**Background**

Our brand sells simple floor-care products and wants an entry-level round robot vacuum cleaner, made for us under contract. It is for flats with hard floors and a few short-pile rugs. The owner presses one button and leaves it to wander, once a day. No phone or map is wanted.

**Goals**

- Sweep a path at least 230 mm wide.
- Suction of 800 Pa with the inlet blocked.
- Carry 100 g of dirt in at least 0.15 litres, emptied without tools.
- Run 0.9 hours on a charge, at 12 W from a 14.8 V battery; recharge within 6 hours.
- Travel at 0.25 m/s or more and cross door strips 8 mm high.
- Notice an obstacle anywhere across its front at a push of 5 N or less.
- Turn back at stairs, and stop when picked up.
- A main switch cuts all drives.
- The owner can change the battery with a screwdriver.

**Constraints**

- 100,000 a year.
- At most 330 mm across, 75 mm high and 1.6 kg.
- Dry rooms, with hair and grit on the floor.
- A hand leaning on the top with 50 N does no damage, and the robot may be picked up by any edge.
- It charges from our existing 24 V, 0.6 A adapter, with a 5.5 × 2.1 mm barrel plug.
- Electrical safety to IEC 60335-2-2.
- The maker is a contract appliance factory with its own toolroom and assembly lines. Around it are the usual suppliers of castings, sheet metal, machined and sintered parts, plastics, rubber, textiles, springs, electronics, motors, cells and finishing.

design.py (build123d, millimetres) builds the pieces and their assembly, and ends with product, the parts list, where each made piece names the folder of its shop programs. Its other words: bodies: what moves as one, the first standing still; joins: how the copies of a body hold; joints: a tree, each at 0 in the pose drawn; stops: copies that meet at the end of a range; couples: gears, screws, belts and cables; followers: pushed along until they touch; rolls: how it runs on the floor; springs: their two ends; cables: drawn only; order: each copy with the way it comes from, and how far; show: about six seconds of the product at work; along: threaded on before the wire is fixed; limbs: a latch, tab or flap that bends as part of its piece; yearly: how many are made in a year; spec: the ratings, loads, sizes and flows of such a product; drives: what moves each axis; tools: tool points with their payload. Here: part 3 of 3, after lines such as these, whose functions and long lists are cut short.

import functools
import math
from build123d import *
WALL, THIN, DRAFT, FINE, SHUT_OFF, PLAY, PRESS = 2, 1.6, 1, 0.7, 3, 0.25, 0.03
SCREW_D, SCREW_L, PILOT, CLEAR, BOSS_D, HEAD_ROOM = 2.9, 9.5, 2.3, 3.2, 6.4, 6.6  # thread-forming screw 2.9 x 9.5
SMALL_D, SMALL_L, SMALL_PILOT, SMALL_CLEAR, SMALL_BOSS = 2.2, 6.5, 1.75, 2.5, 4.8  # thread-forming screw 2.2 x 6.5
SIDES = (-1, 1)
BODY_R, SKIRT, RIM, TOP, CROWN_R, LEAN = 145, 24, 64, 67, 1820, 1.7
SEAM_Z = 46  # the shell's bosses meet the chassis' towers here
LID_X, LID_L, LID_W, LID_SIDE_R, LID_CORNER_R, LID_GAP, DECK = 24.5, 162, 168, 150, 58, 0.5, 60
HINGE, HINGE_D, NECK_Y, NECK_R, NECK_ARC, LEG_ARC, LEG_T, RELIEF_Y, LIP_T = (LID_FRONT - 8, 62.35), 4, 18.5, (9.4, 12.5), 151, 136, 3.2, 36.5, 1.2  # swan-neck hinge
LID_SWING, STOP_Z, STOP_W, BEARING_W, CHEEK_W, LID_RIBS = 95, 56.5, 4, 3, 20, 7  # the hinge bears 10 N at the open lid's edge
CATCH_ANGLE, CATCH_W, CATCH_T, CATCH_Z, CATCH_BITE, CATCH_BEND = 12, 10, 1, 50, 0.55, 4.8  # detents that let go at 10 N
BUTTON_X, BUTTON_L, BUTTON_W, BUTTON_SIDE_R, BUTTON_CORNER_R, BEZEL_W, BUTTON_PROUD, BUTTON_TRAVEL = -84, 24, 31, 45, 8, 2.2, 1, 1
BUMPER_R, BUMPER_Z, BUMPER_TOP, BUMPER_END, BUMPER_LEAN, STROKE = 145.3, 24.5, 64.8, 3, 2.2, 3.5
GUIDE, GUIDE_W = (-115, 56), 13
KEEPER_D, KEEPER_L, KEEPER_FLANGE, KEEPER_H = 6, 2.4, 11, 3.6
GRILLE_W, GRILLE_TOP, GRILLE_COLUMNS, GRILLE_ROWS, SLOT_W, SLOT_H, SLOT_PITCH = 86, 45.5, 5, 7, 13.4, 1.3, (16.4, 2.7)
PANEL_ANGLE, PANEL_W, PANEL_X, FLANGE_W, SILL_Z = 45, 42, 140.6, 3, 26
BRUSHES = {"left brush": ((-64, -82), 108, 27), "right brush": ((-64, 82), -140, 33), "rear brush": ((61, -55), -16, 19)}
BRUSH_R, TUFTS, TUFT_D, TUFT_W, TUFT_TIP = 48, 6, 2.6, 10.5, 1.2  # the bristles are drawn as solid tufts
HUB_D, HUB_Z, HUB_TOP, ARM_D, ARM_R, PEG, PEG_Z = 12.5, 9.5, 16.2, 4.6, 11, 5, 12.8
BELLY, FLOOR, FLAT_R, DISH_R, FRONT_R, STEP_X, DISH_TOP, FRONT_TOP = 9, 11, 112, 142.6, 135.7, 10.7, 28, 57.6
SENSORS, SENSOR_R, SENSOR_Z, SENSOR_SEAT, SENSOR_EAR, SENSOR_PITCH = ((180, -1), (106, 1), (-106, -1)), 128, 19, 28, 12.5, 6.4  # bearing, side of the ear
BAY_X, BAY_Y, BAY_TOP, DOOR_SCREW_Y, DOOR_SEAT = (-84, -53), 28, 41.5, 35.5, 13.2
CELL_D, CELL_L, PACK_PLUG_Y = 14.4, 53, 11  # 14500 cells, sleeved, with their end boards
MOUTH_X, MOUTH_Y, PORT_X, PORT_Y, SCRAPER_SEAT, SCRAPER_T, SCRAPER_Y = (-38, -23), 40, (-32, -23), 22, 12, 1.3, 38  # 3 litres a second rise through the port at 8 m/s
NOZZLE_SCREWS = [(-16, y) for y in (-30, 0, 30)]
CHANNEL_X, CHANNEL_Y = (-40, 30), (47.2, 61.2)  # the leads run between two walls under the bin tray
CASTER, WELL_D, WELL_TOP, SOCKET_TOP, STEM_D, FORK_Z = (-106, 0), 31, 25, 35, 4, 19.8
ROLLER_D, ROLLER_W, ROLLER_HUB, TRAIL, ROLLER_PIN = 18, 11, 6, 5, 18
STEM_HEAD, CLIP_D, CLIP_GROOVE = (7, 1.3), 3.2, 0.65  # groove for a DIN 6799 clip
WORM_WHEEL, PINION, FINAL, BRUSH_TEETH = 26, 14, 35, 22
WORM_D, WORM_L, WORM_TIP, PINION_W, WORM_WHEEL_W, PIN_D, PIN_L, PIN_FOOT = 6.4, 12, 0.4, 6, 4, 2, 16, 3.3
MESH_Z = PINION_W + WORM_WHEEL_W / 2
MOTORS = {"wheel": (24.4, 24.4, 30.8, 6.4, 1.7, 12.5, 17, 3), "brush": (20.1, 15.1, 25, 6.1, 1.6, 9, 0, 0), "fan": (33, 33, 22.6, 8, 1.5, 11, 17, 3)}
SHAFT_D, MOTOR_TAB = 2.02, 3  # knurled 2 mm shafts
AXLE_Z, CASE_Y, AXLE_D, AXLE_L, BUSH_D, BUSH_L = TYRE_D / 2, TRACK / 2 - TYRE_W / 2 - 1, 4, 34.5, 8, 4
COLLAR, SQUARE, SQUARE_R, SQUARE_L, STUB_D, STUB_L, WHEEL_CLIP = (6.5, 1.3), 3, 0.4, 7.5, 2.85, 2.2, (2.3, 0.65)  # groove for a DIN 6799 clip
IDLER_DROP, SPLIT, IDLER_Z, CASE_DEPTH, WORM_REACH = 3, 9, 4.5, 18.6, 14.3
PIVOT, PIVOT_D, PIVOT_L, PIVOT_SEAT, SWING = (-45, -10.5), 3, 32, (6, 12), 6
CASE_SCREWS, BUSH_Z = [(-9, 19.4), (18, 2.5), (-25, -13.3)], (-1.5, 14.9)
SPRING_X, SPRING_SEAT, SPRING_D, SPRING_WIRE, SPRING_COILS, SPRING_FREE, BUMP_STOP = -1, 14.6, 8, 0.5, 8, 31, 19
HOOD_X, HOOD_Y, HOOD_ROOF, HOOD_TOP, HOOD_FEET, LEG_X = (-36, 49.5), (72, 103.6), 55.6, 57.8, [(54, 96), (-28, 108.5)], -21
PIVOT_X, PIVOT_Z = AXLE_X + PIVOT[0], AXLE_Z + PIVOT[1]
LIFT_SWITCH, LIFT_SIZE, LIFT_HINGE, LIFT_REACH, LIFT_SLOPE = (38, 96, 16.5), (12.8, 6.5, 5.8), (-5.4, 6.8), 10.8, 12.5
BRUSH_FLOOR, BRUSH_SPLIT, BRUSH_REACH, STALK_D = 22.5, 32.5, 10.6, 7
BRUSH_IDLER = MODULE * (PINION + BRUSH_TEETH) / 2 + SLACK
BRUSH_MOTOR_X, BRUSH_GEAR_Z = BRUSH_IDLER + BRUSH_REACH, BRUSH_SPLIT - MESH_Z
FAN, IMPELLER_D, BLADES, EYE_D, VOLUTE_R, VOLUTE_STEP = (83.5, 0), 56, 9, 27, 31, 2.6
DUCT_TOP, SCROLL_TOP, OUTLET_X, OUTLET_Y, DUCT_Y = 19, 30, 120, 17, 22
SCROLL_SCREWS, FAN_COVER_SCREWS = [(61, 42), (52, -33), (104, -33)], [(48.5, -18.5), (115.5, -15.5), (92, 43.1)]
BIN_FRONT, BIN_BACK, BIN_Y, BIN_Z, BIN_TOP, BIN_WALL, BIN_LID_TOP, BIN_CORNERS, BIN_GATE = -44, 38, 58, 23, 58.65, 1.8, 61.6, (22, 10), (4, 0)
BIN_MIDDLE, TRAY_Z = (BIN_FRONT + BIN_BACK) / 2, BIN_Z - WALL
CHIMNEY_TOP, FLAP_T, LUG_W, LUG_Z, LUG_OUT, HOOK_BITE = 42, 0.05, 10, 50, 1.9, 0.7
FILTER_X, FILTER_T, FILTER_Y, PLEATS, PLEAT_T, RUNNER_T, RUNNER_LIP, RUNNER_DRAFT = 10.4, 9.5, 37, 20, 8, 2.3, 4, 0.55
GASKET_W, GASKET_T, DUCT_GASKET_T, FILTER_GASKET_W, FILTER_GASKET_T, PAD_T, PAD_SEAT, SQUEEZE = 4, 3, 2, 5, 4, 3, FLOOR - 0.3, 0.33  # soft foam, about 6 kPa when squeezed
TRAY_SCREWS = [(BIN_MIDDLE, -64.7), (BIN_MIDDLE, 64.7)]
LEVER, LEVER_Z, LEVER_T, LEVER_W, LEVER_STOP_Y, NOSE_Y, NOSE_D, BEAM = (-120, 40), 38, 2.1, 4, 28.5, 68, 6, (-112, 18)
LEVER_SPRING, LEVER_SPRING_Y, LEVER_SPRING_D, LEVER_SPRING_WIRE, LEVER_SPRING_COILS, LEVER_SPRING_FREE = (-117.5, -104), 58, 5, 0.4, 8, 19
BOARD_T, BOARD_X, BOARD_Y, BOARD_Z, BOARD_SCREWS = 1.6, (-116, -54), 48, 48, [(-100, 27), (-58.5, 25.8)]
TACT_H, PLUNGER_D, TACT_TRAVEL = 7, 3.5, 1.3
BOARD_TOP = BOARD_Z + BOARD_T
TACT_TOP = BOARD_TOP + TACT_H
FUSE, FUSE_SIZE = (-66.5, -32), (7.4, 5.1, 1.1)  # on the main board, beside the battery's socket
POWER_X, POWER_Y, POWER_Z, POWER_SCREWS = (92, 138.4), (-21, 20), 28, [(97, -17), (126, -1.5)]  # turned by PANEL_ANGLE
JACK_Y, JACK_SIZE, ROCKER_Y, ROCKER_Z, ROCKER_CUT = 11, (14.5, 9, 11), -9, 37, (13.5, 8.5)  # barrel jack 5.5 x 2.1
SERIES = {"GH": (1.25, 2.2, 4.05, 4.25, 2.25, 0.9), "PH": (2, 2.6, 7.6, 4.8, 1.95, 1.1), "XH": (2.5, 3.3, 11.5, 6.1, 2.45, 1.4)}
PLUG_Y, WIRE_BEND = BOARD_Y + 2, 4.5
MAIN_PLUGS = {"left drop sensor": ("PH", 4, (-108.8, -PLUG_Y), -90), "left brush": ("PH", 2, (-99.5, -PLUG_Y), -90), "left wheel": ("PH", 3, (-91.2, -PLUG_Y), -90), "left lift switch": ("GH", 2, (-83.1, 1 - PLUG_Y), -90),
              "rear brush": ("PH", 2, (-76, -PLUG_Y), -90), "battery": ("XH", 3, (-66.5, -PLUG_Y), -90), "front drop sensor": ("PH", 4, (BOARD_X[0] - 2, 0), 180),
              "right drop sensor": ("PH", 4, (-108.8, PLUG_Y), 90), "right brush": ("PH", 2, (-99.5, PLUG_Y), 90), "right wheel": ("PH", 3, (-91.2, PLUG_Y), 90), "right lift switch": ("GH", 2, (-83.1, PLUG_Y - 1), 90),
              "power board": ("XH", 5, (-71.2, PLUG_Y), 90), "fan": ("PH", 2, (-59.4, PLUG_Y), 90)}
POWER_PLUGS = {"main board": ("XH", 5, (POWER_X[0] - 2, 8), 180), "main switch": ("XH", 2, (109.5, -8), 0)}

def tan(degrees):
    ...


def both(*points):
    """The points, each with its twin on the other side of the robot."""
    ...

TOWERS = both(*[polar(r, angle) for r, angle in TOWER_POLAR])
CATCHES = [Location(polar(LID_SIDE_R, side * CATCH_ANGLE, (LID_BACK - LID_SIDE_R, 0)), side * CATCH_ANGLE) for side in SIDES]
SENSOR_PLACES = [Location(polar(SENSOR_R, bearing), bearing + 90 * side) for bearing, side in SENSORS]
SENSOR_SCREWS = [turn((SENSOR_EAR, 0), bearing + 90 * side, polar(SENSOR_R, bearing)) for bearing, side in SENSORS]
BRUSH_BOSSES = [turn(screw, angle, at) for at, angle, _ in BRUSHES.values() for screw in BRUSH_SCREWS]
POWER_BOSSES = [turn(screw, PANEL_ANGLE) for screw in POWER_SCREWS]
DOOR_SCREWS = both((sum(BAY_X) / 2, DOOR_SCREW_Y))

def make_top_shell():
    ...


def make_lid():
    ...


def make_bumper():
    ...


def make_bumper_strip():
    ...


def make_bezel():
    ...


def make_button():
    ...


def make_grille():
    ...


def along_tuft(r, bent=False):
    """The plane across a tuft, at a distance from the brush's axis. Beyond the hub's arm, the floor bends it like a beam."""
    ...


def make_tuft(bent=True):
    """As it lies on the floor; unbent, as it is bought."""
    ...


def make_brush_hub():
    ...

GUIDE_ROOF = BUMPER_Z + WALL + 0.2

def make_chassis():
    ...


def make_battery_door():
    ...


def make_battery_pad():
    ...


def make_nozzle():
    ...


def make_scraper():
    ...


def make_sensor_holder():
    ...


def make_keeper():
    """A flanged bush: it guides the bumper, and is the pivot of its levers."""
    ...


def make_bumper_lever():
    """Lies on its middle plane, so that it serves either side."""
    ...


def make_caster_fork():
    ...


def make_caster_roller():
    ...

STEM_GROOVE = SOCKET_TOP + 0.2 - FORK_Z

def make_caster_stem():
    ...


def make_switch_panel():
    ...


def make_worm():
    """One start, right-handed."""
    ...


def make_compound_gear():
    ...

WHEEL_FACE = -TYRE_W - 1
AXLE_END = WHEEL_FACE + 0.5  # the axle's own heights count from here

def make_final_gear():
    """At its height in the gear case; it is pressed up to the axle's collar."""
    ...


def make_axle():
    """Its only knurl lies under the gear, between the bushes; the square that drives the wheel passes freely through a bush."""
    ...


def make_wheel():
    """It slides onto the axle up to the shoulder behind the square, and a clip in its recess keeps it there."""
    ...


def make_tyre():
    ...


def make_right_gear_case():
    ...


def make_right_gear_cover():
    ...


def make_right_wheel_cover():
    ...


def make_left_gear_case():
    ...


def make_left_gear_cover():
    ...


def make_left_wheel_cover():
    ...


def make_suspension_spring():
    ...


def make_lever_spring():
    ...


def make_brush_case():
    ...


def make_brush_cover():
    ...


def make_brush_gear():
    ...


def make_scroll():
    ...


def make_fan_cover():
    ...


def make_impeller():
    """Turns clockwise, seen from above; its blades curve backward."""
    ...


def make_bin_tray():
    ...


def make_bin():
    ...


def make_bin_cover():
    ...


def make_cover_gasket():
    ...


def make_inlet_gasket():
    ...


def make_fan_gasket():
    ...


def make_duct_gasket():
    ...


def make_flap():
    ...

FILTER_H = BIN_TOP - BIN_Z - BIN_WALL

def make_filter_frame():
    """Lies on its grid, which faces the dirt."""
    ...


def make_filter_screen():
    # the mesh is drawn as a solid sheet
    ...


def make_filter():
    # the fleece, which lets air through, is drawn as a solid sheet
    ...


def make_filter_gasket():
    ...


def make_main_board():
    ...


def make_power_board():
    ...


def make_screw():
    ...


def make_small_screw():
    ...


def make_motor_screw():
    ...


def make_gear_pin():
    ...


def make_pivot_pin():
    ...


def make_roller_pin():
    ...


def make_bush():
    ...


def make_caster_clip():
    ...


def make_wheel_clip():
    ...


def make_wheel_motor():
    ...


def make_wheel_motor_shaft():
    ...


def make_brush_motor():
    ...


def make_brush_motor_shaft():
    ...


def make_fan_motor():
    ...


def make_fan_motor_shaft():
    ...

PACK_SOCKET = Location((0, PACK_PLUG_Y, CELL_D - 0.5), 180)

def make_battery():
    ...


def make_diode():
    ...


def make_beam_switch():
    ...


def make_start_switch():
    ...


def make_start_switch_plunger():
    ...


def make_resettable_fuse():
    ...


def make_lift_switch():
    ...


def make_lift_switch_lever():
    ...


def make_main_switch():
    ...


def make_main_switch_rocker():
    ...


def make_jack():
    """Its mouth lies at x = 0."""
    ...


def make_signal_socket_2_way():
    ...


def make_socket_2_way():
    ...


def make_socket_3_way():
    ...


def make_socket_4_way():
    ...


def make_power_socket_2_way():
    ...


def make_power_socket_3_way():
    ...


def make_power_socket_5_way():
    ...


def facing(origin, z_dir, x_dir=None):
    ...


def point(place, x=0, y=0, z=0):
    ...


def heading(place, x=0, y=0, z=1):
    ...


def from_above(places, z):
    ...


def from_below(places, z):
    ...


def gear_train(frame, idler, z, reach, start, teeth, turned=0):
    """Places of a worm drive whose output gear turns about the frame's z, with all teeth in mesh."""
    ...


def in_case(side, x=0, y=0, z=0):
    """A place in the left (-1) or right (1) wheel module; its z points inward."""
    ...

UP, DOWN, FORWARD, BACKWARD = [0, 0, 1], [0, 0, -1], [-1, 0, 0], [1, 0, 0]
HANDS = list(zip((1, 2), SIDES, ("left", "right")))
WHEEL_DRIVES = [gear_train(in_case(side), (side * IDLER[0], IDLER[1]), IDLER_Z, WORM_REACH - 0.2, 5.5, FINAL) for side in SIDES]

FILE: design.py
BRUSH_DRIVES = [gear_train(Location(centre, angle), (BRUSH_IDLER, 0), BRUSH_GEAR_Z, BRUSH_REACH, 2.2, BRUSH_TEETH, tufts - angle) for centre, angle, tufts in BRUSHES.values()]
WORM_DRIVES = WHEEL_DRIVES + BRUSH_DRIVES
FAN_MOTOR = facing((*FAN, SCROLL_TOP + WALL), DOWN, BACKWARD)
PANEL = Rot(0, 0, PANEL_ANGLE)
MAIN_SWITCH = PANEL * facing((PANEL_X, ROCKER_Y, ROCKER_Z), BACKWARD, (0, 1, 0))
ROCKER = MAIN_SWITCH * Pos(0, 0, 0.75) * Rot(0, -11, 0)
LIFT_SWITCHES = [facing((LIFT_SWITCH[0], side * LIFT_SWITCH[1], LIFT_SWITCH[2]), (0, 1, 0), FORWARD) for side in SIDES]
DIODES = [[place * Pos(way * SENSOR_PITCH / 2, 0, SENSOR_SEAT + WALL + 1) * Rot(180, 0, 0) for way in SIDES] for place in SENSOR_PLACES]
BATTERY = Pos(sum(BAY_X) / 2, 0, BAY_TOP - CELL_D)
FILTER = facing((FILTER_X, 0, BIN_TOP - FILTER_H / 2), BACKWARD, (0, 1, 0))
LEVER_MIDDLE = LEVER_Z + LEVER_T / 2 + 0.1
ROLLER = facing((CASTER[0] + TRAIL, CASTER[1], ROLLER_D / 2), (0, -1, 0))
SOCKETS = {**{name: (series, pins, Location((*exit_at, BOARD_TOP), bearing - 90)) for name, (series, pins, exit_at, bearing) in MAIN_PLUGS.items()},
           **{name: (series, pins, PANEL * Location((*exit_at, POWER_Z + BOARD_T), bearing - 90)) for name, (series, pins, exit_at, bearing) in POWER_PLUGS.items()}}


def sockets(*kind):
    return [place for *other, place in SOCKETS.values() if tuple(other) == kind]


def socket_name(series, pins):
    kind = {"GH": "Signal socket", "PH": "Socket", "XH": "Power socket"}[series]
    return f"{kind} {pins}-way"


def socket_copies(plugs):
    return [f"{socket_name(*plug[:2])}-{[other for other in SOCKETS if SOCKETS[other][:2] == plug[:2]].index(name) + 1}" for name, plug in plugs.items()]


def motor_screws(motor, kind, grip):
    return [motor * Pos(way * MOTORS[kind][6] / 2, 0, grip) for way in SIDES]


if __name__ == "__main__":
    screw, small_screw, worm, compound_gear, gear_pin, bush, keeper = make_screw(), make_small_screw(), make_worm(), make_compound_gear(), make_gear_pin(), make_bush(), make_keeper()
    final_gear, axle, wheel, tyre, pivot_pin, suspension_spring = make_final_gear(), make_axle(), make_wheel(), make_tyre(), make_pivot_pin(), make_suspension_spring()
    brush_case, brush_cover, brush_gear, brush_hub, tuft = make_brush_case(), make_brush_cover(), make_brush_gear(), make_brush_hub(), make_tuft()
    wheel_motor, wheel_shaft, brush_motor, brush_shaft = make_wheel_motor(), make_wheel_motor_shaft(), make_brush_motor(), make_brush_motor_shaft()
    motor_screw, bumper_lever, lever_spring = make_motor_screw(), make_bumper_lever(), make_lever_spring()
    sensor_holder, diode, beam_switch, lift_switch, lift_lever = make_sensor_holder(), make_diode(), make_beam_switch(), make_lift_switch(), make_lift_switch_lever()
    socket_2, socket_3, socket_4, socket_5, wheel_clip = make_socket_2_way(), make_socket_3_way(), make_socket_4_way(), make_power_socket_5_way(), make_wheel_clip()

    signal_socket = make_signal_socket_2_way()
    assembly = Compound(children=[
        Location() * make_chassis(),  # Chassis-1
        Location() * make_top_shell(),  # Top shell-1
        Location() * make_lid(),  # Lid-1
        Location() * make_bumper(),  # Bumper-1
        Location() * make_bumper_strip(),  # Bumper strip-1
        Location() * make_bezel(),  # Bezel-1
        Location() * make_button(),  # Button-1
        Location() * make_grille(),  # Grille-1
        *[place * screw for place in from_below(TOWERS, SEAM_Z - WALL)],  # Shell screw
        *[place * keeper for place in from_below(both(GUIDE), GUIDE_ROOF) + from_above(both(LEVER), LEVER_Z)],  # Keeper
        *[place * screw for place in from_below(both(GUIDE), GUIDE_ROOF - KEEPER_H) + from_above(both(LEVER), LEVER_Z + KEEPER_H)],  # Keeper screw
        *[facing((LEVER[0], side * LEVER[1], LEVER_MIDDLE), (0, 0, side), BACKWARD) * bumper_lever for side in SIDES],  # Bumper lever
        *[facing((LEVER_SPRING[0], side * LEVER_SPRING_Y, LEVER_MIDDLE), BACKWARD) * lever_spring for side in SIDES],  # Lever spring
        in_case(-1) * make_left_gear_case(),  # Left gear case-1
        in_case(1) * make_right_gear_case(),  # Right gear case-1
        in_case(-1) * make_left_gear_cover(),  # Left gear cover-1
        in_case(1) * make_right_gear_cover(),  # Right gear cover-1
        Location() * make_left_wheel_cover(),  # Left wheel cover-1
        Location() * make_right_wheel_cover(),  # Right wheel cover-1
        *[in_case(side, x, y, SPLIT + WALL) * small_screw for side in SIDES for x, y in CASE_SCREWS],  # Gear case screw
        *[place * screw for side in SIDES for place in from_above([(x, side * y) for x, y in HOOD_FEET], PIVOT_Z + WALL)],  # Wheel cover screw
        *[drive["motor"] * wheel_motor for drive in WHEEL_DRIVES],  # Wheel motor
        *[drive["motor"] * wheel_shaft for drive in WHEEL_DRIVES],  # Wheel motor shaft
        *[place * motor_screw for drive in WHEEL_DRIVES for place in motor_screws(drive["motor"], "wheel", WALL - 0.1)],  # Wheel motor screw
        *[drive["worm"] * worm for drive in WORM_DRIVES],  # Worm
        *[drive["idler"] * compound_gear for drive in WORM_DRIVES],  # Compound gear
        *[drive["idler"] * Pos(0, 0, -PIN_FOOT) * gear_pin for drive in WORM_DRIVES],  # Gear pin
        *[drive["output"] * final_gear for drive in WHEEL_DRIVES],  # Final gear
        *[in_case(side, z=z) * bush for side in SIDES for z in BUSH_Z],  # Axle bush
        *[in_case(side, z=AXLE_END) * axle for side in SIDES],  # Axle
        *[in_case(side, z=AXLE_END + STUB_L - 0.9) * wheel_clip for side in SIDES],  # Wheel clip
        *[in_case(side, z=WHEEL_FACE) * wheel for side in SIDES],  # Wheel
        *[in_case(side, z=WHEEL_FACE) * tyre for side in SIDES],  # Tyre
        *[in_case(side, *PIVOT, CASE_Y - HOOD_Y[1] - 0.2) * pivot_pin for side in SIDES],  # Pivot pin
        *[Pos(in_case(side, SPRING_X, SPRING_SEAT, SPLIT).position) * suspension_spring for side in SIDES],  # Suspension spring
        *[place * lift_switch for place in LIFT_SWITCHES],  # Lift switch
        *[place * lift_lever for place in LIFT_SWITCHES],  # Lift switch lever
        Pos(*CASTER) * make_caster_fork(),  # Caster fork-1
        Pos(*CASTER, FORK_Z) * make_caster_stem(),  # Caster stem-1
        Pos(*CASTER, FORK_Z + STEM_GROOVE) * make_caster_clip(),  # Caster clip-1
        ROLLER * make_caster_roller(),  # Caster roller-1
        ROLLER * Pos(0, 0, -ROLLER_PIN / 2) * make_roller_pin(),  # Roller pin-1
        *[drive["frame"] * brush_case for drive in BRUSH_DRIVES],  # Brush case
        *[drive["frame"] * brush_cover for drive in BRUSH_DRIVES],  # Brush cover
        *[place * screw for place in from_above(BRUSH_BOSSES, BRUSH_SPLIT + THIN)],  # Brush drive screw
        *[drive["motor"] * brush_motor for drive in BRUSH_DRIVES],  # Brush motor
        *[drive["motor"] * brush_shaft for drive in BRUSH_DRIVES],  # Brush motor shaft
        *[drive["output"] * brush_gear for drive in BRUSH_DRIVES],  # Brush gear
        *[drive["output"] * brush_hub for drive in BRUSH_DRIVES],  # Brush hub
        *[drive["output"] * Rot(0, 0, 360 * k / TUFTS) * tuft for drive in BRUSH_DRIVES for k in range(TUFTS)],  # Tuft
        *[place * small_screw for place in from_below([centre for centre, _, _ in BRUSHES.values()], PEG_Z - 1.3)],  # Brush screw
        Location() * make_nozzle(),  # Nozzle-1
        Location() * make_scraper(),  # Scraper-1
        *[place * screw for place in from_below(NOZZLE_SCREWS, BELLY - 0.2)],  # Nozzle screw
        Location() * make_scroll(),  # Fan scroll-1
        Pos(0, 0, DUCT_TOP - DUCT_GASKET_T) * make_duct_gasket(),  # Duct gasket-1
        Location() * make_fan_cover(),  # Fan cover-1
        Pos(*FAN) * make_impeller(),  # Impeller-1
        FAN_MOTOR * make_fan_motor(),  # Fan motor-1
        FAN_MOTOR * make_fan_motor_shaft(),  # Fan motor shaft-1
        *[place * motor_screw for place in motor_screws(FAN_MOTOR, "fan", WALL)],  # Fan motor screw
        *[place * screw for place in from_above(SCROLL_SCREWS, TRAY_Z)],  # Scroll screw
        *[place * small_screw for place in from_above(FAN_COVER_SCREWS, SCROLL_TOP + WALL)],  # Fan cover screw
        Location() * make_bin_tray(),  # Bin tray-1
        *[place * screw for place in from_above(TRAY_SCREWS, BIN_Z)],  # Tray screw
        Location() * make_bin(),  # Dust bin-1
        Location() * make_bin_cover(),  # Bin cover-1
        Pos(0, 0, BIN_LID_TOP - THIN - WALL) * make_cover_gasket(),  # Cover gasket-1
        Pos(0, 0, BIN_Z - GASKET_T) * make_inlet_gasket(),  # Inlet gasket-1
        Pos(0, 0, BIN_Z - GASKET_T) * make_fan_gasket(),  # Fan gasket-1
        Pos(0, 0, CHIMNEY_TOP) * make_flap(),  # Flap-1
        FILTER * make_filter_frame(),  # Filter frame-1
        FILTER * Pos(0, 0, 1.2) * make_filter_screen(),  # Filter screen-1
        FILTER * Pos(0, 0, FILTER_T - PLEAT_T) * make_filter(),  # Filter-1
        FILTER * Pos(0, 0, FILTER_T) * make_filter_gasket(),  # Filter gasket-1
        BATTERY * make_battery(),  # Battery-1
        Location() * make_battery_door(),  # Battery door-1
        Pos(0, 0, PAD_SEAT) * make_battery_pad(),  # Battery pad-1
        *[place * screw for place in from_below(DOOR_SCREWS, DOOR_SEAT - THIN)],  # Door screw
        *[place * sensor_holder for place in SENSOR_PLACES],  # Sensor holder
        *[emitter * diode for emitter, _ in DIODES],  # Drop sensor emitter
        *[receiver * diode for _, receiver in DIODES],  # Drop sensor receiver
        *[place * screw for place in from_above(SENSOR_SCREWS, SENSOR_SEAT + WALL)],  # Sensor screw
        Pos(0, 0, BOARD_Z) * make_main_board(),  # Main board-1
        *[place * small_screw for place in from_above(both(*BOARD_SCREWS), BOARD_TOP)],  # Main board screw
        *[place * beam_switch for place in from_below(both(BEAM), BOARD_Z)],  # Bump sensor
        Pos(BUTTON_X, 0, BOARD_TOP) * make_start_switch(),  # Start switch-1
        Pos(BUTTON_X, 0, BOARD_TOP) * make_start_switch_plunger(),  # Start switch plunger-1
        Pos(*FUSE, BOARD_TOP) * make_resettable_fuse(),  # Resettable fuse-1
        *[place * signal_socket for place in sockets("GH", 2)],  # Signal socket 2-way
        *[place * socket_2 for place in sockets("PH", 2)],  # Socket 2-way
        *[place * socket_3 for place in sockets("PH", 3)],  # Socket 3-way
        *[place * socket_4 for place in sockets("PH", 4)],  # Socket 4-way
        sockets("XH", 2)[0] * make_power_socket_2_way(),  # Power socket 2-way-1
        sockets("XH", 3)[0] * make_power_socket_3_way(),  # Power socket 3-way-1
        *[place * socket_5 for place in sockets("XH", 5)],  # Power socket 5-way
        PANEL * Pos(0, 0, POWER_Z) * make_power_board(),  # Power board-1
        *[place * screw for place in from_above(POWER_BOSSES, POWER_Z + BOARD_T)],  # Power board screw
        PANEL * Pos(PANEL_X, JACK_Y, POWER_Z + BOARD_T) * make_jack(),  # Charging jack-1
        PANEL * make_switch_panel(),  # Switch panel-1
        MAIN_SWITCH * make_main_switch(),  # Main switch-1
        ROCKER * make_main_switch_rocker(),  # Main switch rocker-1
    ])


# Leads


def lead(corners, d, colour, body):
    """A wire along straight runs with round bends; its last two bends ride on the body."""
    ways = [(b - a).normalized() for a, b in zip(corners, corners[1:])]
    room = [(b - a).length / (1 if k in (0, len(ways) - 1) else 2) - 0.1 for k, (a, b) in enumerate(zip(corners, corners[1:]))]
    through = [("frame", corners[0], ways[0])]
    for k, corner in enumerate(corners[1:-1]):
        on = body if k >= len(ways) - 3 else "frame"
        reach = min(max(WIRE_BEND * tan(ways[k].get_angle(ways[k + 1]) / 2), 2), room[k], room[k + 1])
        through += [(on, corner - ways[k] * reach, ways[k]), (on, corner + ways[k + 1] * reach, ways[k + 1])]
    through.append((body, corners[-1], ways[-1]))
    return {"d": d, "finish": f"{colour} plastic", "through": [[on, [round(v, 2) for v in where], [round(v, 3) for v in way]] for on, where, way in through]}


def pins_of(series, pins, place):
    pitch, high = SERIES[series][:2]
    return [place * Pos(((pins - 1) / 2 - k) * pitch, 0, high) * Rot(-90, 0, 0) for k in range(pins)]


def harness(plug, out, route, terminals, colours, stub=WIRE_BEND, rise=0, spread=(0.8, 0.8, 0.8), body="frame"):
    """The leads from a plug, straight out and along a route, to terminals that they leave along z."""
    leads = []
    for k, (pin, terminal, colour) in enumerate(zip(pins_of(*SOCKETS[plug]), terminals, colours.split())):
        beside, last = Vector(spread) * (k - (len(terminals) - 1) / 2), Vector(point(terminal, z=stub))
        corners = [pin.position, Vector(point(pin, z=out + beside.Y)), *[Vector(corner) + beside for corner in route], *[Vector(last.X, last.Y, rise + beside.Z)] * bool(rise), last, terminal.position]
        leads.append(lead(corners, SERIES[SOCKETS[plug][0]][5], colour, body))
    return leads


def tabs_of(motor, kind):
    d, _, length = MOTORS[kind][:3]
    return [motor * Pos(way * d / 3, 0, -length - MOTOR_TAB) * Rot(180, 0, 0) for way in SIDES]


def legs_of(diodes):
    return [diode * Pos(0, way * 1.25, -4) * Rot(180, 0, 0) for diode in diodes for way in SIDES]


def under_tray(y, *onward):
    """Down in front of the bin tray, and back beneath it."""
    return [(BIN_FRONT - 5, y, LOOM_Z), (BIN_FRONT - 5, y, DUCT_TOP - 4.5), *[(x, y, z) for x, z in onward]]


LOOM_Z, BEHIND_TRAY, OVER_BRUSH, SENSOR_COLOURS = BOARD_TOP + SERIES["PH"][1], BIN_BACK + 8.5, 2 * BRUSH_SPLIT - BRUSH_FLOOR + 2.5, "red black yellow green"
LOOP_X, LOOP_Z, OVER_BAY = BAY_X[1] - 4, 17, OVER_BRUSH - 0.4  # the battery's lead hangs in a loop beside the bay, so that the pack is plugged in outside it
CABLES = [
    *harness("battery", 5, [(LOOP_X, -PLUG_Y - 3, LOOP_Z), (LOOP_X, -BAY_Y - 11, LOOP_Z), (LOOP_X - 6, -BAY_Y - 9, OVER_BAY), (BATTERY.position.X, 10 - BAY_Y, OVER_BAY)],
             pins_of("XH", 3, BATTERY * PACK_SOCKET), "red white black", 15, spread=(2.5, 0, 0)),
    *harness("power board", 9, [*under_tray(54, (34, DUCT_TOP - 4.5)), (47, 56, 19), (47, 56, 31)], pins_of(*SOCKETS["main board"]), "red orange black blue white", 5, spread=(1.05, 1.05, 1.05)),
    *harness("main switch", 3, [], [MAIN_SWITCH * Pos(x, 0, -16.5) * Rot(180, 0, 0) for x in (0, 5)], "red orange", 3, spread=(0, 0, 0)),
    *harness("fan", 5, under_tray(49.3, (BEHIND_TRAY, DUCT_TOP - 4.5), (BEHIND_TRAY, 55.3)), [facing(point(tab, z=-1.2), (0, 1, 0)) * Pos(0, 0, 1) for tab in tabs_of(FAN_MOTOR, "fan")], "red black", 12),
    *harness("rear brush", 9, under_tray(-53, (CHANNEL_X[1], DUCT_TOP - 4.5), (CHANNEL_X[1] + 7, DUCT_TOP), (BEHIND_TRAY, DUCT_TOP), (BEHIND_TRAY, OVER_BRUSH)), tabs_of(BRUSH_DRIVES[2]["motor"], "brush")[::-1], "green blue", rise=OVER_BRUSH),
    *harness("front drop sensor", 9, [], legs_of(DIODES[0]), SENSOR_COLOURS, spread=(0, 0, 0)),
]
for n, side, hand in HANDS:
    CABLES += [
        *harness(f"{hand} wheel", 16, [(-52.3, side * (CASE_Y - IDLER_Z - MESH_Z), 55)], tabs_of(WHEEL_DRIVES[n - 1]["motor"], "wheel"), "blue white" if side < 0 else "red black", 4.9, body=f"{hand} wheel arm"),
        *harness(f"{hand} lift switch", 14, under_tray(side * 59, (LIFT_SWITCH[0] + 2, 13.5)), [facing(point(LIFT_SWITCHES[n - 1], x, -2.6, -side * 0.6), (0, -side, 0)) for x in (0, -5.08)], "yellow black", 14),
        *harness(f"{hand} brush", 7, [(MAIN_PLUGS[f"{hand} brush"][2][0], side * (PLUG_Y + 7), OVER_BRUSH)], tabs_of(BRUSH_DRIVES[n - 1]["motor"], "brush")[::side], "green blue" if side < 0 else "orange blue", 4.2, OVER_BRUSH, (-2 * side, 0, 0)),
        *harness(f"{hand} drop sensor", 17, [(-45, side * 102, LOOM_Z)], legs_of(DIODES[3 - n]), SENSOR_COLOURS, 11),
    ]


def made(material, finish, *names, **more):
    return {name: {"folder": name.lower().replace(" ", "_"), "material": material, "finish": finish, **more} for name in names}


def bought(what, material, finish, **grams):
    return {name.replace("_", " "): {"bought": what, "material": material, "finish": finish, "grams": weight} for name, weight in grams.items()}


def tapped(kind, pitch):
    spacing, d = MOTORS[kind][6:]
    return [{"male": False, "d": d, "pitch": pitch, "from": [way * spacing / 2, 0, 0], "to": [way * spacing / 2, 0, -4]} for way in SIDES]


def copies(name, count, group=1):
    """So many copies of a piece: the first lot of them, or a later one."""
    return [f"{name}-{count * (group - 1) + k + 1}" for k in range(count)]


def put(names, way=None, travel=30, **more):
    return {"put": names if isinstance(names, list) else [names], **({"from": way, "travel": travel} if way else {}), **more}


def group(name, *steps):
    return {"group": name, "steps": list(steps)}


def hinge(name, on, moves, origin, axis, limits=None, **more):
    return {"name": name, "type": "hinge", "on": on, "moves": moves, "at": list(origin), "axis": list(axis), **({"range": limits} if limits else {}), **more}


def slide(name, moves, origin, axis, travel, **more):
    return {"name": name, "type": "slide", "on": "frame", "moves": moves, "at": list(origin), "axis": axis, "range": [0, travel], **more}


WHITE, BLACK, GREY, NATURAL, STEEL = "white plastic", "black plastic", "grey plastic", "#ece8dc plastic", "zinc steel"
PIECES = {
    **made("ABS", WHITE, "Top shell", "Lid", "Bumper"),
    **made("ABS", BLACK, "Chassis", "Bin tray", "Grille", "Switch panel", "Battery door", "Nozzle", "Sensor holder", "Fan scroll", "Fan cover", "Wheel",
           "Left gear case", "Right gear case", "Left gear cover", "Right gear cover", "Left wheel cover", "Right wheel cover"),
    **made("ABS", "chrome", "Bezel"),
    **made("PC", "#d8d6d8 plastic", "Button"),
    **made("PC", "#121214 plastic", "Bumper strip"),
    **made("ABS", "clear", "Dust bin", "Bin cover"),  # the clear grade, MABS
    **made("ABS", GREY, "Filter frame"),
    **made("acetal (POM)", NATURAL, "Final gear", "Brush gear", "Keeper", "Impeller"),
    **made("acetal (POM)", BLACK, "Caster fork", "Bumper lever"),  # black, so that the flags stop infrared
    **made("PA6", NATURAL, "Compound gear", "Caster roller"),
    **made("PA6", BLACK, "Brush case", "Brush cover"),
    **made("PP", BLACK, "Brush hub"),
    **made("TPE", "black rubber", "Tyre", "Scraper"),
    **made("foam", "#303030 rubber", "Cover gasket", "Inlet gasket", "Fan gasket", "Filter gasket", "Duct gasket", "Battery pad"),
    **made("PET", "clear", "Flap", flexible=True),
    **made("brass C360", "brass", "Worm"),
    **made("cold-heading steel C10C", "blackened steel", "Axle"),
    **made("cold-heading steel C10C", STEEL, "Caster stem"),
    **made("stainless steel 304", "stainless steel", "Suspension spring", "Lever spring"),
    **made("FR4", "green plastic", "Main board", "Power board"),
    **{f"{use} screw": {"bought": f"TAPPING {SCREW_D}x{SCREW_L}"} for use in ("Shell", "Keeper", "Wheel cover", "Brush drive", "Nozzle", "Scroll", "Tray", "Door", "Sensor", "Power board")},
    **{f"{use} screw": {"bought": f"TAPPING {SMALL_D}x{SMALL_L}"} for use in ("Gear case", "Brush", "Fan cover", "Main board")},
    **{f"{use} motor screw": {"bought": "ISO7045 M3x5"} for use in ("Wheel", "Fan")},  # ordered with a nylon locking patch
    "Gear pin": {"bought": f"ISO2338 {PIN_D}x{PIN_L}"},
    **bought(f"steel pin {PIN_D} x {ROLLER_PIN}, one end knurled", "steel", STEEL, Roller_pin=0.4),
    **bought(f"grooved pin {PIVOT_D} x {PIVOT_L}, centre grooves, ISO 8742", "steel", STEEL, Pivot_pin=1.8),
    "Caster clip": {"bought": f"DIN6799 {CLIP_D}"},
    "Wheel clip": {"bought": f"DIN6799 {WHEEL_CLIP[0]}"},
    **bought("sintered bronze bush 4 x 8 x 4", "sintered bronze SINT-A50, oil-soaked", "bronze", Axle_bush=1),
    **bought("brushed DC motor 370, 12 V 2 W, 6000 rpm, knurled shaft, with suppression capacitor", "steel", STEEL, Wheel_motor=51, Wheel_motor_shaft=0.6),
    **bought("brushed DC motor 130, 12 V 1 W, 7800 rpm, knurled shaft, with suppression capacitor", "steel", STEEL, Brush_motor=17, Brush_motor_shaft=0.5),
    **bought("short brushed DC motor 520, 12 V 5 W, 13000 rpm, knurled shaft, with suppression capacitor", "steel", STEEL, Fan_motor=58, Fan_motor_shaft=0.4),
    **bought("lithium battery pack, 4 cells 14500, 14.8 V 0.8 Ah, with protection board, thermistor and JST XH socket", "PVC sleeve", "blue plastic", Battery=90),
    **bought("tuft of nylon bristles", "PA6", BLACK, Tuft=0.15),
    **bought("pleated filter H10, 70 x 30 x 8", "polyester fleece", "white felt", Filter=3),
    **bought("filter screen, 60 mesh", "polyester fabric", "grey fabric", Filter_screen=0.3),
    **bought("infrared LED 3 mm, 940 nm, 20 mA", "epoxy", "clear", Drop_sensor_emitter=0.15),
    **bought("phototransistor 3 mm, 940 nm", "epoxy", BLACK, Drop_sensor_receiver=0.15),
    **bought("slotted optical sensor ITR9608, 5 mm gap", "PC", BLACK, Bump_sensor=0.8),
    **bought("resettable fuse 2920, surface mount, 33 V, holds 1.5 A, trips at 3 A", "epoxy", BLACK, Resettable_fuse=0.1),
    **bought(f"long-travel tactile switch 6 x 6 x {TACT_H}, silicone dome, surface mount, 1.6 N, closes at 0.6 mm, bottoms at {TACT_TRAVEL} mm", "pa6", BLACK, Start_switch=0.25, Start_switch_plunger=0.06),
    **bought("lever microswitch 12.8 x 5.8, 1 A, with solder pins", "pbt", BLACK, Lift_switch=0.5),
    **bought("lever microswitch 12.8 x 5.8, 1 A, with solder pins", "stainless steel 301", "stainless steel", Lift_switch_lever=0.1),
    **bought("snap-in rocker switch KCD11, 1-pole, 3 A", "pa66", BLACK, Main_switch=1.4, Main_switch_rocker=0.5),
    **bought("DC barrel jack 5.5 x 2.1 for a board, 24 V 2 A", "pbt", BLACK, Charging_jack=1.4),
    **{socket_name(series, pins): {"bought": f"JST {series} connector, {pins}-way, side entry, {amps} A, with its keyed plug", "material": "pa66", "finish": NATURAL, "grams": grams * pins}
       for series, amps, grams, ways in (("GH", 1, 0.05, (2,)), ("PH", 2, 0.1, (2, 3, 4)), ("XH", 3, 0.2, (2, 3, 5))) for pins in ways},
}
PIECES["Wheel motor"]["threads"], PIECES["Fan motor"]["threads"], PIECES["Tuft"]["flexible"] = tapped("wheel", 0.5), tapped("fan", 0.5), True

MAIN_PARTS = ["Start switch-1", "Resettable fuse-1", *copies("Bump sensor", 2), *socket_copies(MAIN_PLUGS)]
POWER_PARTS = ["Charging jack-1", *socket_copies(POWER_PLUGS)]
BODIES = {
    "frame": ["Chassis-1"], "bumper": ["Bumper-1", "Bumper strip-1"], "lid": ["Lid-1"], "button": ["Button-1", "Start switch plunger-1"], "rocker": ["Main switch rocker-1"],
    "bin": ["Dust bin-1", "Bin cover-1", "Cover gasket-1", "Inlet gasket-1", "Fan gasket-1", "Flap-1", "Filter frame-1", "Filter screen-1", "Filter-1", "Filter gasket-1"],
    "caster": ["Caster fork-1", "Caster stem-1", "Caster clip-1", "Roller pin-1"], "roller": ["Caster roller-1"], "impeller": ["Impeller-1", "Fan motor shaft-1"],
}
JOINS = [
    ["Bumper strip-1", "Bumper-1", "glue"], ["Bezel-1", "Top shell-1", "glue"], ["Grille-1", "Top shell-1", "glue"], ["Button-1", "Start switch plunger-1", "rests"], ["Main switch-1", "Switch panel-1", "snap"],
    ["Bin cover-1", "Dust bin-1", "snap"], ["Cover gasket-1", "Bin cover-1", "glue"], ["Inlet gasket-1", "Dust bin-1", "glue"], ["Fan gasket-1", "Dust bin-1", "glue"],
    ["Duct gasket-1", "Fan scroll-1", "glue"], ["Battery pad-1", "Battery door-1", "glue"],
    ["Flap-1", "Dust bin-1", "glue"],  # along its front edge only
    ["Filter gasket-1", "Filter-1", "glue"], ["Filter-1", "Filter frame-1", "press"],
    ["Caster stem-1", "Caster fork-1", "press"], ["Roller pin-1", "Caster fork-1", "press"], ["Caster clip-1", "Caster stem-1", "snap"], ["Impeller-1", "Fan motor shaft-1", "press"],
    *[[part, "Main board-1", "solder"] for part in MAIN_PARTS], *[[part, "Power board-1", "solder"] for part in POWER_PARTS],
    *[[f"Drop sensor {diode}-{n}", f"Sensor holder-{n}", "glue"] for n in (1, 2, 3) for diode in ("emitter", "receiver")],
]
UNLATCHED = {"left catch": CATCH_BEND, "right catch": CATCH_BEND}  # their keepers bend them as the lid is pulled or pushed
JOINTS = [
    slide("bumper", "bumper", (GUIDE[0], 0, BUMPER_Z), BACKWARD, STROKE),  # hit on one side, it also turns a little on its guides
    slide("button", "button", (BUTTON_X, 0, TACT_TOP), DOWN, BUTTON_TRAVEL),
    hinge("main switch", "frame", "rocker", point(ROCKER), heading(ROCKER, 0, 1, 0), [0, 22], holds_by=["Main switch rocker-1", "Main switch-1"]),
    hinge("lid", "frame", "lid", (HINGE[0], 0, HINGE[1]), (0, -1, 0), [0, LID_SWING], holds_by="hand", after=UNLATCHED),  # shut, its catches hold it; open, it leans on its stop
    slide("bin", "bin", (BIN_MIDDLE, 0, BIN_Z), UP, 50, comes_out=True, holds_by="hand", after={"lid": LID_SWING}),
    hinge("caster swivel", "frame", "caster", (*CASTER, WELL_TOP), UP),
    hinge("caster roller", "caster", "roller", point(ROLLER), heading(ROLLER)),
    hinge("fan", "frame", "impeller", point(FAN_MOTOR), DOWN),
]
STOPS = [{"joint": "bumper", "at": end, "between": ["Bumper-1", "Keeper-1"]} for end in (0, STROKE)] + [{"joint": "lid", "at": end, "between": ["Lid-1", "Bin tray-1"]} for end in (0, LID_SWING)]
STOPS.append({"joint": "button", "at": BUTTON_TRAVEL, "between": ["Button-1", "Main board-1"]})
COUPLES, FOLLOWERS, SPRINGS, LIMBS, MODULES = [], [], [], [], []
DRIVES = [{"joint": "fan", "by": ["Fan motor-1", "Fan motor shaft-1"], "rated": 0.003, "peak": 0.012, "speed": 13000 * 6}]


def worm_stage(name, on, n, output, shaft, sense=1):
    """The compound gear and the rotor of the nth worm drive, which follow its output."""
    # The worm is pressed onto its shaft against a gauge fork. Worm, teeth and pin get 0.4 g of synthetic grease for plastics (PAO, NLGI 2) before the cover goes on
    drive = WORM_DRIVES[n - 1]
    BODIES.update({f"{name} idler": [f"Compound gear-{n}"], f"{name} rotor": [f"Worm-{n}", shaft]})
    JOINS.append([f"Worm-{n}", shaft, "press"])
    JOINTS.extend([hinge(name, on, name, point(drive["frame"], z=BRUSH_GEAR_Z if on == "frame" else IDLER_Z), heading(drive["frame"], z=sense)),
                   hinge(f"{name} idler", on, f"{name} idler", point(drive["idler"]), heading(drive["frame"], z=sense)),
                   hinge(f"{name} rotor", on, f"{name} rotor", point(drive["motor"]), heading(drive["motor"]))])
    COUPLES.extend([{"follows": f"{name} idler", "drive": name, "ratio": drive["ratios"][0], "between": [f"Compound gear-{n}", output]},
                    {"follows": f"{name} rotor", "drive": f"{name} idler", "ratio": sense * drive["ratios"][1], "between": [f"Worm-{n}", f"Compound gear-{n}"]}])


for (n, side, hand), catch in zip(HANDS, CATCHES):
    name, arm, lever, case, cover, hood = f"{hand} wheel", f"{hand} wheel arm", f"{hand} bumper lever", *(f"{hand.title()} {part}-1" for part in ("gear case", "gear cover", "wheel cover"))
    bushes, motor, inward, outward = copies("Axle bush", 2, n), [f"Wheel motor-{n}", f"Wheel motor shaft-{n}"], [0, -side, 0], [0, side, 0]
    BODIES.update({arm: [case, cover, motor[0], f"Gear pin-{n}", f"Pivot pin-{n}", *bushes, *copies("Gear case screw", 3, n), *copies("Wheel motor screw", 2, n)],
                   name: [f"{part}-{n}" for part in ("Wheel", "Tyre", "Axle", "Final gear", "Wheel clip")], lever: [f"Bumper lever-{n}"], f"{hand} lift lever": [f"Lift switch lever-{n}"]})
    JOINS += [[*pair, "press"] for pair in ((bushes[0], case), (bushes[1], cover), (f"Gear pin-{n}", case), (f"Pivot pin-{n}", case), (f"Final gear-{n}", f"Axle-{n}"))]  # shoulders also shut in the bushes and the gear pin
    JOINS += [[f"Wheel clip-{n}", f"Axle-{n}", "snap"], [f"Lift switch-{n}", "Chassis-1", "glue"], [f"Tyre-{n}", f"Wheel-{n}", "press"]]  # the tyre is stretched on over the rim's keys
    JOINTS += [hinge(f"{hand} suspension", "frame", arm, point(in_case(side, *PIVOT, SPLIT)), (0, 1, 0), [0, SWING], lifted=True),
               hinge(f"{hand} lift lever", "frame", f"{hand} lift lever", point(LIFT_SWITCHES[n - 1], *LIFT_HINGE), (0, -1, 0), [0, LIFT_SLOPE]),
               hinge(lever, "frame", lever, (LEVER[0], side * LEVER[1], LEVER_MIDDLE), (0, 0, -side), [0, 8])]
    worm_stage(name, arm, n, f"Final gear-{n}", motor[1], side)
    STOPS += [{"joint": f"{hand} suspension", "at": 0, "between": [case, hood]}, {"joint": f"{hand} suspension", "at": SWING, "between": [case, "Chassis-1"]}]
    FOLLOWERS += [{"joint": lever, "between": [f"Bumper lever-{n}", "Bumper-1"], "toward": -1}, {"joint": f"{hand} lift lever", "between": [f"Lift switch lever-{n}", case], "toward": -1}]
    seat = point(in_case(side, SPRING_X, SPRING_SEAT, SPLIT))
    SPRINGS += [{"copy": f"Suspension spring-{n}", "from": [arm, seat], "to": ["frame", [*seat[:2], HOOD_ROOF]]},
                {"copy": f"Lever spring-{n}", **{end: [body, [x, side * LEVER_SPRING_Y, LEVER_MIDDLE]] for end, body, x in zip(("from", "to"), (lever, "frame"), LEVER_SPRING)}}]
    LIMBS.append({"name": f"{hand} catch", "of": "Lid-1", "box": [[catch.position.X - 4, catch.position.Y - 7, CATCH_Z - 3.5], [catch.position.X + 3, catch.position.Y + 7, DECK - 0.1]],
                  "at": point(catch, -CATCH_T / 2, 0, DECK), "axis": heading(catch, 0, 1, 0), "range": [0, CATCH_BEND]})
    DRIVES.append({"joint": name, "by": motor, "rated": 0.06, "peak": 0.15, "speed": 92 * 6})
    MODULES += [
        group(f"{hand} gear cover", put(cover), put(bushes[1], outward, 15)),
        group(name, put(f"Wheel-{n}"), put(f"Tyre-{n}", inward, 20)),
        group(f"{hand} axle", put(f"Axle-{n}"), put(f"Final gear-{n}", inward, 20)),
        group(f"{hand} wheel module", put(case), put([bushes[0], f"Pivot pin-{n}"], inward, 40), put(motor, FORWARD, 45), put(copies("Wheel motor screw", 2, n), path=[[6, 0, 0], [0, -side * 25, 0]]),
              put(f"Worm-{n}", path=[[11, 0, 0], [0, -side * 25, 0]]), put(f"Gear pin-{n}", inward), put(f"@{hand} axle", inward, 45), put(f"Compound gear-{n}", inward), put(f"@{hand} gear cover", inward),
              put(copies("Gear case screw", 3, n), inward), put(f"@{name}", outward), put(f"Wheel clip-{n}", path=[[-side * 4.2, 0, 0], [0, side * 15, 0]])),
        put([f"Lift switch-{n}", f"Lift switch lever-{n}"], UP, 60), put(f"@{hand} wheel module", UP, 70), put(f"Suspension spring-{n}", UP), put(hood, UP, 50), put(copies("Wheel cover screw", 2, n), UP, 50),
    ]

for n, (name, ((_, y), _, _)) in enumerate(BRUSHES.items(), 1):
    case, stalk, hub, tufts, motor = f"Brush case-{n}", f"Brush gear-{n}", f"Brush hub-{n}", copies("Tuft", TUFTS, n), [f"Brush motor-{n}", f"Brush motor shaft-{n}"]
    BODIES[name] = [stalk, hub, f"Brush screw-{n}", *tufts]
    JOINS += [[f"Gear pin-{n + 2}", case, "press"], *[[hub, tuft, "overmould"] for tuft in tufts]]
    worm_stage(name, "frame", n + 2, stalk, motor[1], math.copysign(1, y))  # each sweeps inward in front: the leads of the two left brushes are crossed at their motors
    DRIVES.append({"joint": name, "by": motor, "rated": 0.02, "peak": 0.05, "speed": 190 * 6})
    MODULES += [
        group(f"{name} motor", put(motor), put(f"Worm-{n + 2}", heading(BRUSH_DRIVES[n - 1]["motor"]), 15)),
        group(f"{name} drive", put(case), put(f"Gear pin-{n + 2}", UP), put(stalk, UP), put(f"Compound gear-{n + 2}", UP), put(f"@{name} motor", UP), put(f"Brush cover-{n}", UP)),
        put(f"@{name} drive", UP, 60), put(copies("Brush drive screw", 3, n), UP, 40),
        group(name, put(hub), *[put(tuft, heading(BRUSH_DRIVES[n - 1]["output"] * Rot(0, 0, 360 * k / TUFTS) * along_tuft(0).location), 12) for k, tuft in enumerate(tufts)]),
    ]

ORDER = [
    put("Chassis-1"),
    group("caster", put("Caster fork-1"), put("Caster stem-1", DOWN, 40), put("Caster roller-1", DOWN), put("Roller pin-1", [0, 1, 0])),
    put("@caster", DOWN, 40), put("Caster clip-1", path=[[-6, 0, 0], [0, 0, 30]]),
    put("Scraper-1", DOWN), put("Nozzle-1", DOWN), put(copies("Nozzle screw", 3), DOWN),
    *[group(f"drop sensor {n}", put(f"Sensor holder-{n}"), put([f"Drop sensor emitter-{n}", f"Drop sensor receiver-{n}"], UP, 10)) for n in (1, 2, 3)],
    *[put(f"@drop sensor {n}", UP, 45) for n in (1, 2, 3)], put(copies("Sensor screw", 3), UP, 40),
    group("scroll", put("Fan scroll-1"), put("Duct gasket-1", DOWN, 10)),
    put("@scroll", UP, 45), put(copies("Scroll screw", 3), UP, 45),
    group("fan", put("Fan cover-1"), put(["Fan motor-1", "Fan motor shaft-1"], UP), put(copies("Fan motor screw", 2), DOWN), put("Impeller-1", DOWN)),
    put("@fan", UP, 45), put(copies("Fan cover screw", 3), UP, 40),
    *MODULES,
    put(copies("Bumper lever", 2), UP), put(copies("Keeper", 2, 2), UP), put(copies("Keeper screw", 2, 2), UP), put(copies("Lever spring", 2), UP),
    group("main board", put("Main board-1"), put(["Start switch-1", "Start switch plunger-1"], UP, 10), put(["Resettable fuse-1", *socket_copies(MAIN_PLUGS)], UP, 10), put(copies("Bump sensor", 2), DOWN, 10)),
    put("@main board", UP), put(copies("Main board screw", 4), UP),
    group("power board", put("Power board-1"), put(POWER_PARTS, UP, 15)),
    put("@power board", UP, 40), put(copies("Power board screw", 2), UP, 40),
    group("switch panel", put("Switch panel-1"), put(["Main switch-1", "Main switch rocker-1"], heading(MAIN_SWITCH), 25)),
    put("@switch panel", heading(MAIN_SWITCH), 30),
    put("Bin tray-1", UP, 50), put(copies("Tray screw", 2), UP, 50),
    group("filter", put("Filter frame-1"), put("Filter screen-1", BACKWARD, 10), put("Filter-1", BACKWARD, 10), put("Filter gasket-1", BACKWARD, 10)),
    group("bin cover", put("Bin cover-1"), put("Cover gasket-1", DOWN, 15)),
    group("bin", put("Dust bin-1"), put(["Inlet gasket-1", "Fan gasket-1"], DOWN, 10), put("Flap-1", UP), put("@filter", UP, 40), put("@bin cover", UP, 15)),
    put("@bin", UP, 50), put("Lid-1", UP), put("Button-1", UP, 15),
    group("top shell", put("Top shell-1"), put("Bezel-1", UP, 10), put("Grille-1", DOWN, 30)),
    put("@top shell", UP, 50), put(copies("Shell screw", 6), DOWN, 50),
    group("bumper", put("Bumper-1"), put("Bumper strip-1", FORWARD, 160)),
    put("@bumper", FORWARD, 160), put(copies("Keeper", 2), DOWN), put(copies("Keeper screw", 2), DOWN),
    group("battery door", put("Battery door-1"), put("Battery pad-1", UP, 10)),
    put("Battery-1", DOWN, 45), put("@battery door", DOWN), put(copies("Door screw", 2), DOWN),
    *[put(f"@{name}", DOWN, 15) for name in BRUSHES], put(copies("Brush screw", 3), DOWN, 15),
]


def sweeping(seconds):
    return {**{name: 600 * seconds for name in BRUSHES}, "fan": 1500 * seconds}


product = {
    "name": "Round robot vacuum cleaner",
    "yearly": 100000,
    "pieces": PIECES,
    "bodies": BODIES,
    "joins": JOINS,
    "joints": JOINTS,
    "stops": STOPS,
    "couples": COUPLES,
    "followers": FOLLOWERS,
    "springs": SPRINGS,
    "limbs": [*LIMBS, {"name": "flap", "of": "Flap-1", "box": [[PORT_X[0] + 0.5, -PORT_Y - 2, -1], [PORT_X[1] + 2, PORT_Y + 2, 1]], "at": [PORT_X[0] + 0.5, 0, CHIMNEY_TOP + FLAP_T], "axis": [0, -1, 0], "range": [0, 60]}],
    "drives": DRIVES,
    "tools": [{"on": "Dust bin-1", "at": [BIN_MIDDLE, 0, BIN_Z + BIN_WALL], "payload_kg": 0.1}],  # a full bin
    "rolls": {"along": FORWARD, "wheels": [["left wheel", "Tyre-1"], ["right wheel", "Tyre-2"], ["caster roller", "Caster roller-1"]]},
    # Rails: BAT, 14.8 V from the pack, 0.8 A on a hard floor, 1.2 A at rated load and 2.7 A with wheels and brushes jammed, behind a resettable fuse (holds 1.5 A, trips at 3 A).
    #   VM, the same behind the main switch, which cuts every drive. Both run in 22 AWG through 3 A plugs and the 3 A switch. 3.3 V, 60 mA, from the main board's regulator.
    #   IN, 24 V 0.6 A from the adapter at the jack. The charger chip on the power board works with the main switch on or off: 40 mA into a flat or shorted pack, then 0.27 A
    #   up to 16.8 V (1 %); it ends the charge when the current has tapered, pauses when the pack's thermistor is outside 0 to 50 C, and lights a lamp in the switch panel.
    # The 12 V motors are pulsed from VM. The fan starts first and alone; the controller stops any motor whose shunt shows a stall.
    # Wheel motors (0.25 A, limited to 0.5 A by their bridges): an H-bridge each, on the 3-way plugs "left wheel" and "right wheel".
    # Brush motors (0.08 A, 0.4 A stalled) and fan motor (0.4 A, 1.5 A at the start): a MOSFET and shunt for the brushes and one for the fan, with a diode at each of their plugs.
    #   These four sockets have plus on pin 1. The left and rear drives (green lead) have their leads crossed at the motor, so that they turn against the right one (orange lead).
    # Drop sensors: emitter from 3.3 V and receiver to an analogue input, four leads each, sleeved at the diodes. Bump sensors and start switch sit on the main board.
    # Lift switches: two leads, a small plug of their own and an input each; the robot stops only when both wheels hang, so it drives on with one in a hollow.
    # Battery: plus, thermistor and minus. Power board: BAT, VM, ground, a line that tells of the adapter, and the thermistor. Main switch: BAT and VM. There are no brakes or encoders.
    "cables": CABLES,
    "order": ORDER,
    "show": [
        {"move": {"button": BUTTON_TRAVEL}, "seconds": 0.2},
        {"move": {"button": 0}, "light": True, "seconds": 0.2},
        {"move": {"roll": 300, **sweeping(1.6)}, "seconds": 1.6, "steady": True},
        {"move": {"bumper": STROKE, **sweeping(1.8)}, "seconds": 0.2},
        {"move": {"bumper": 0, "caster swivel": 180, "roll": 180, **sweeping(2.8)}, "seconds": 1},
        {"move": UNLATCHED, "seconds": 0.2},
        {"move": {"lid": LID_SWING}, "seconds": 0.8},
        {"move": {"bin": 50}, "seconds": 0.7},
        {"move": {"bin": 0}, "seconds": 0.6},
        {"move": {"lid": 0}, "seconds": 0.6},
        {"move": dict.fromkeys(UNLATCHED, 0), "seconds": 0.1},
    ],
    "spec": {
        "size": [2 * BODY_R, 2 * BODY_R, TOP],
        "grams": 1400,
        "volts": 14.8, "watts": 12, "run_hours": 0.9,
        "flows": [{"of": "air", "bar": 0.008, "in": [sum(PORT_X) / 2 - 3, 0, BELLY], "out": [BODY_R - 1.2, 0, (SKIRT + GRILLE_TOP) / 2], "open": {"flap": 60}}],
    },
}
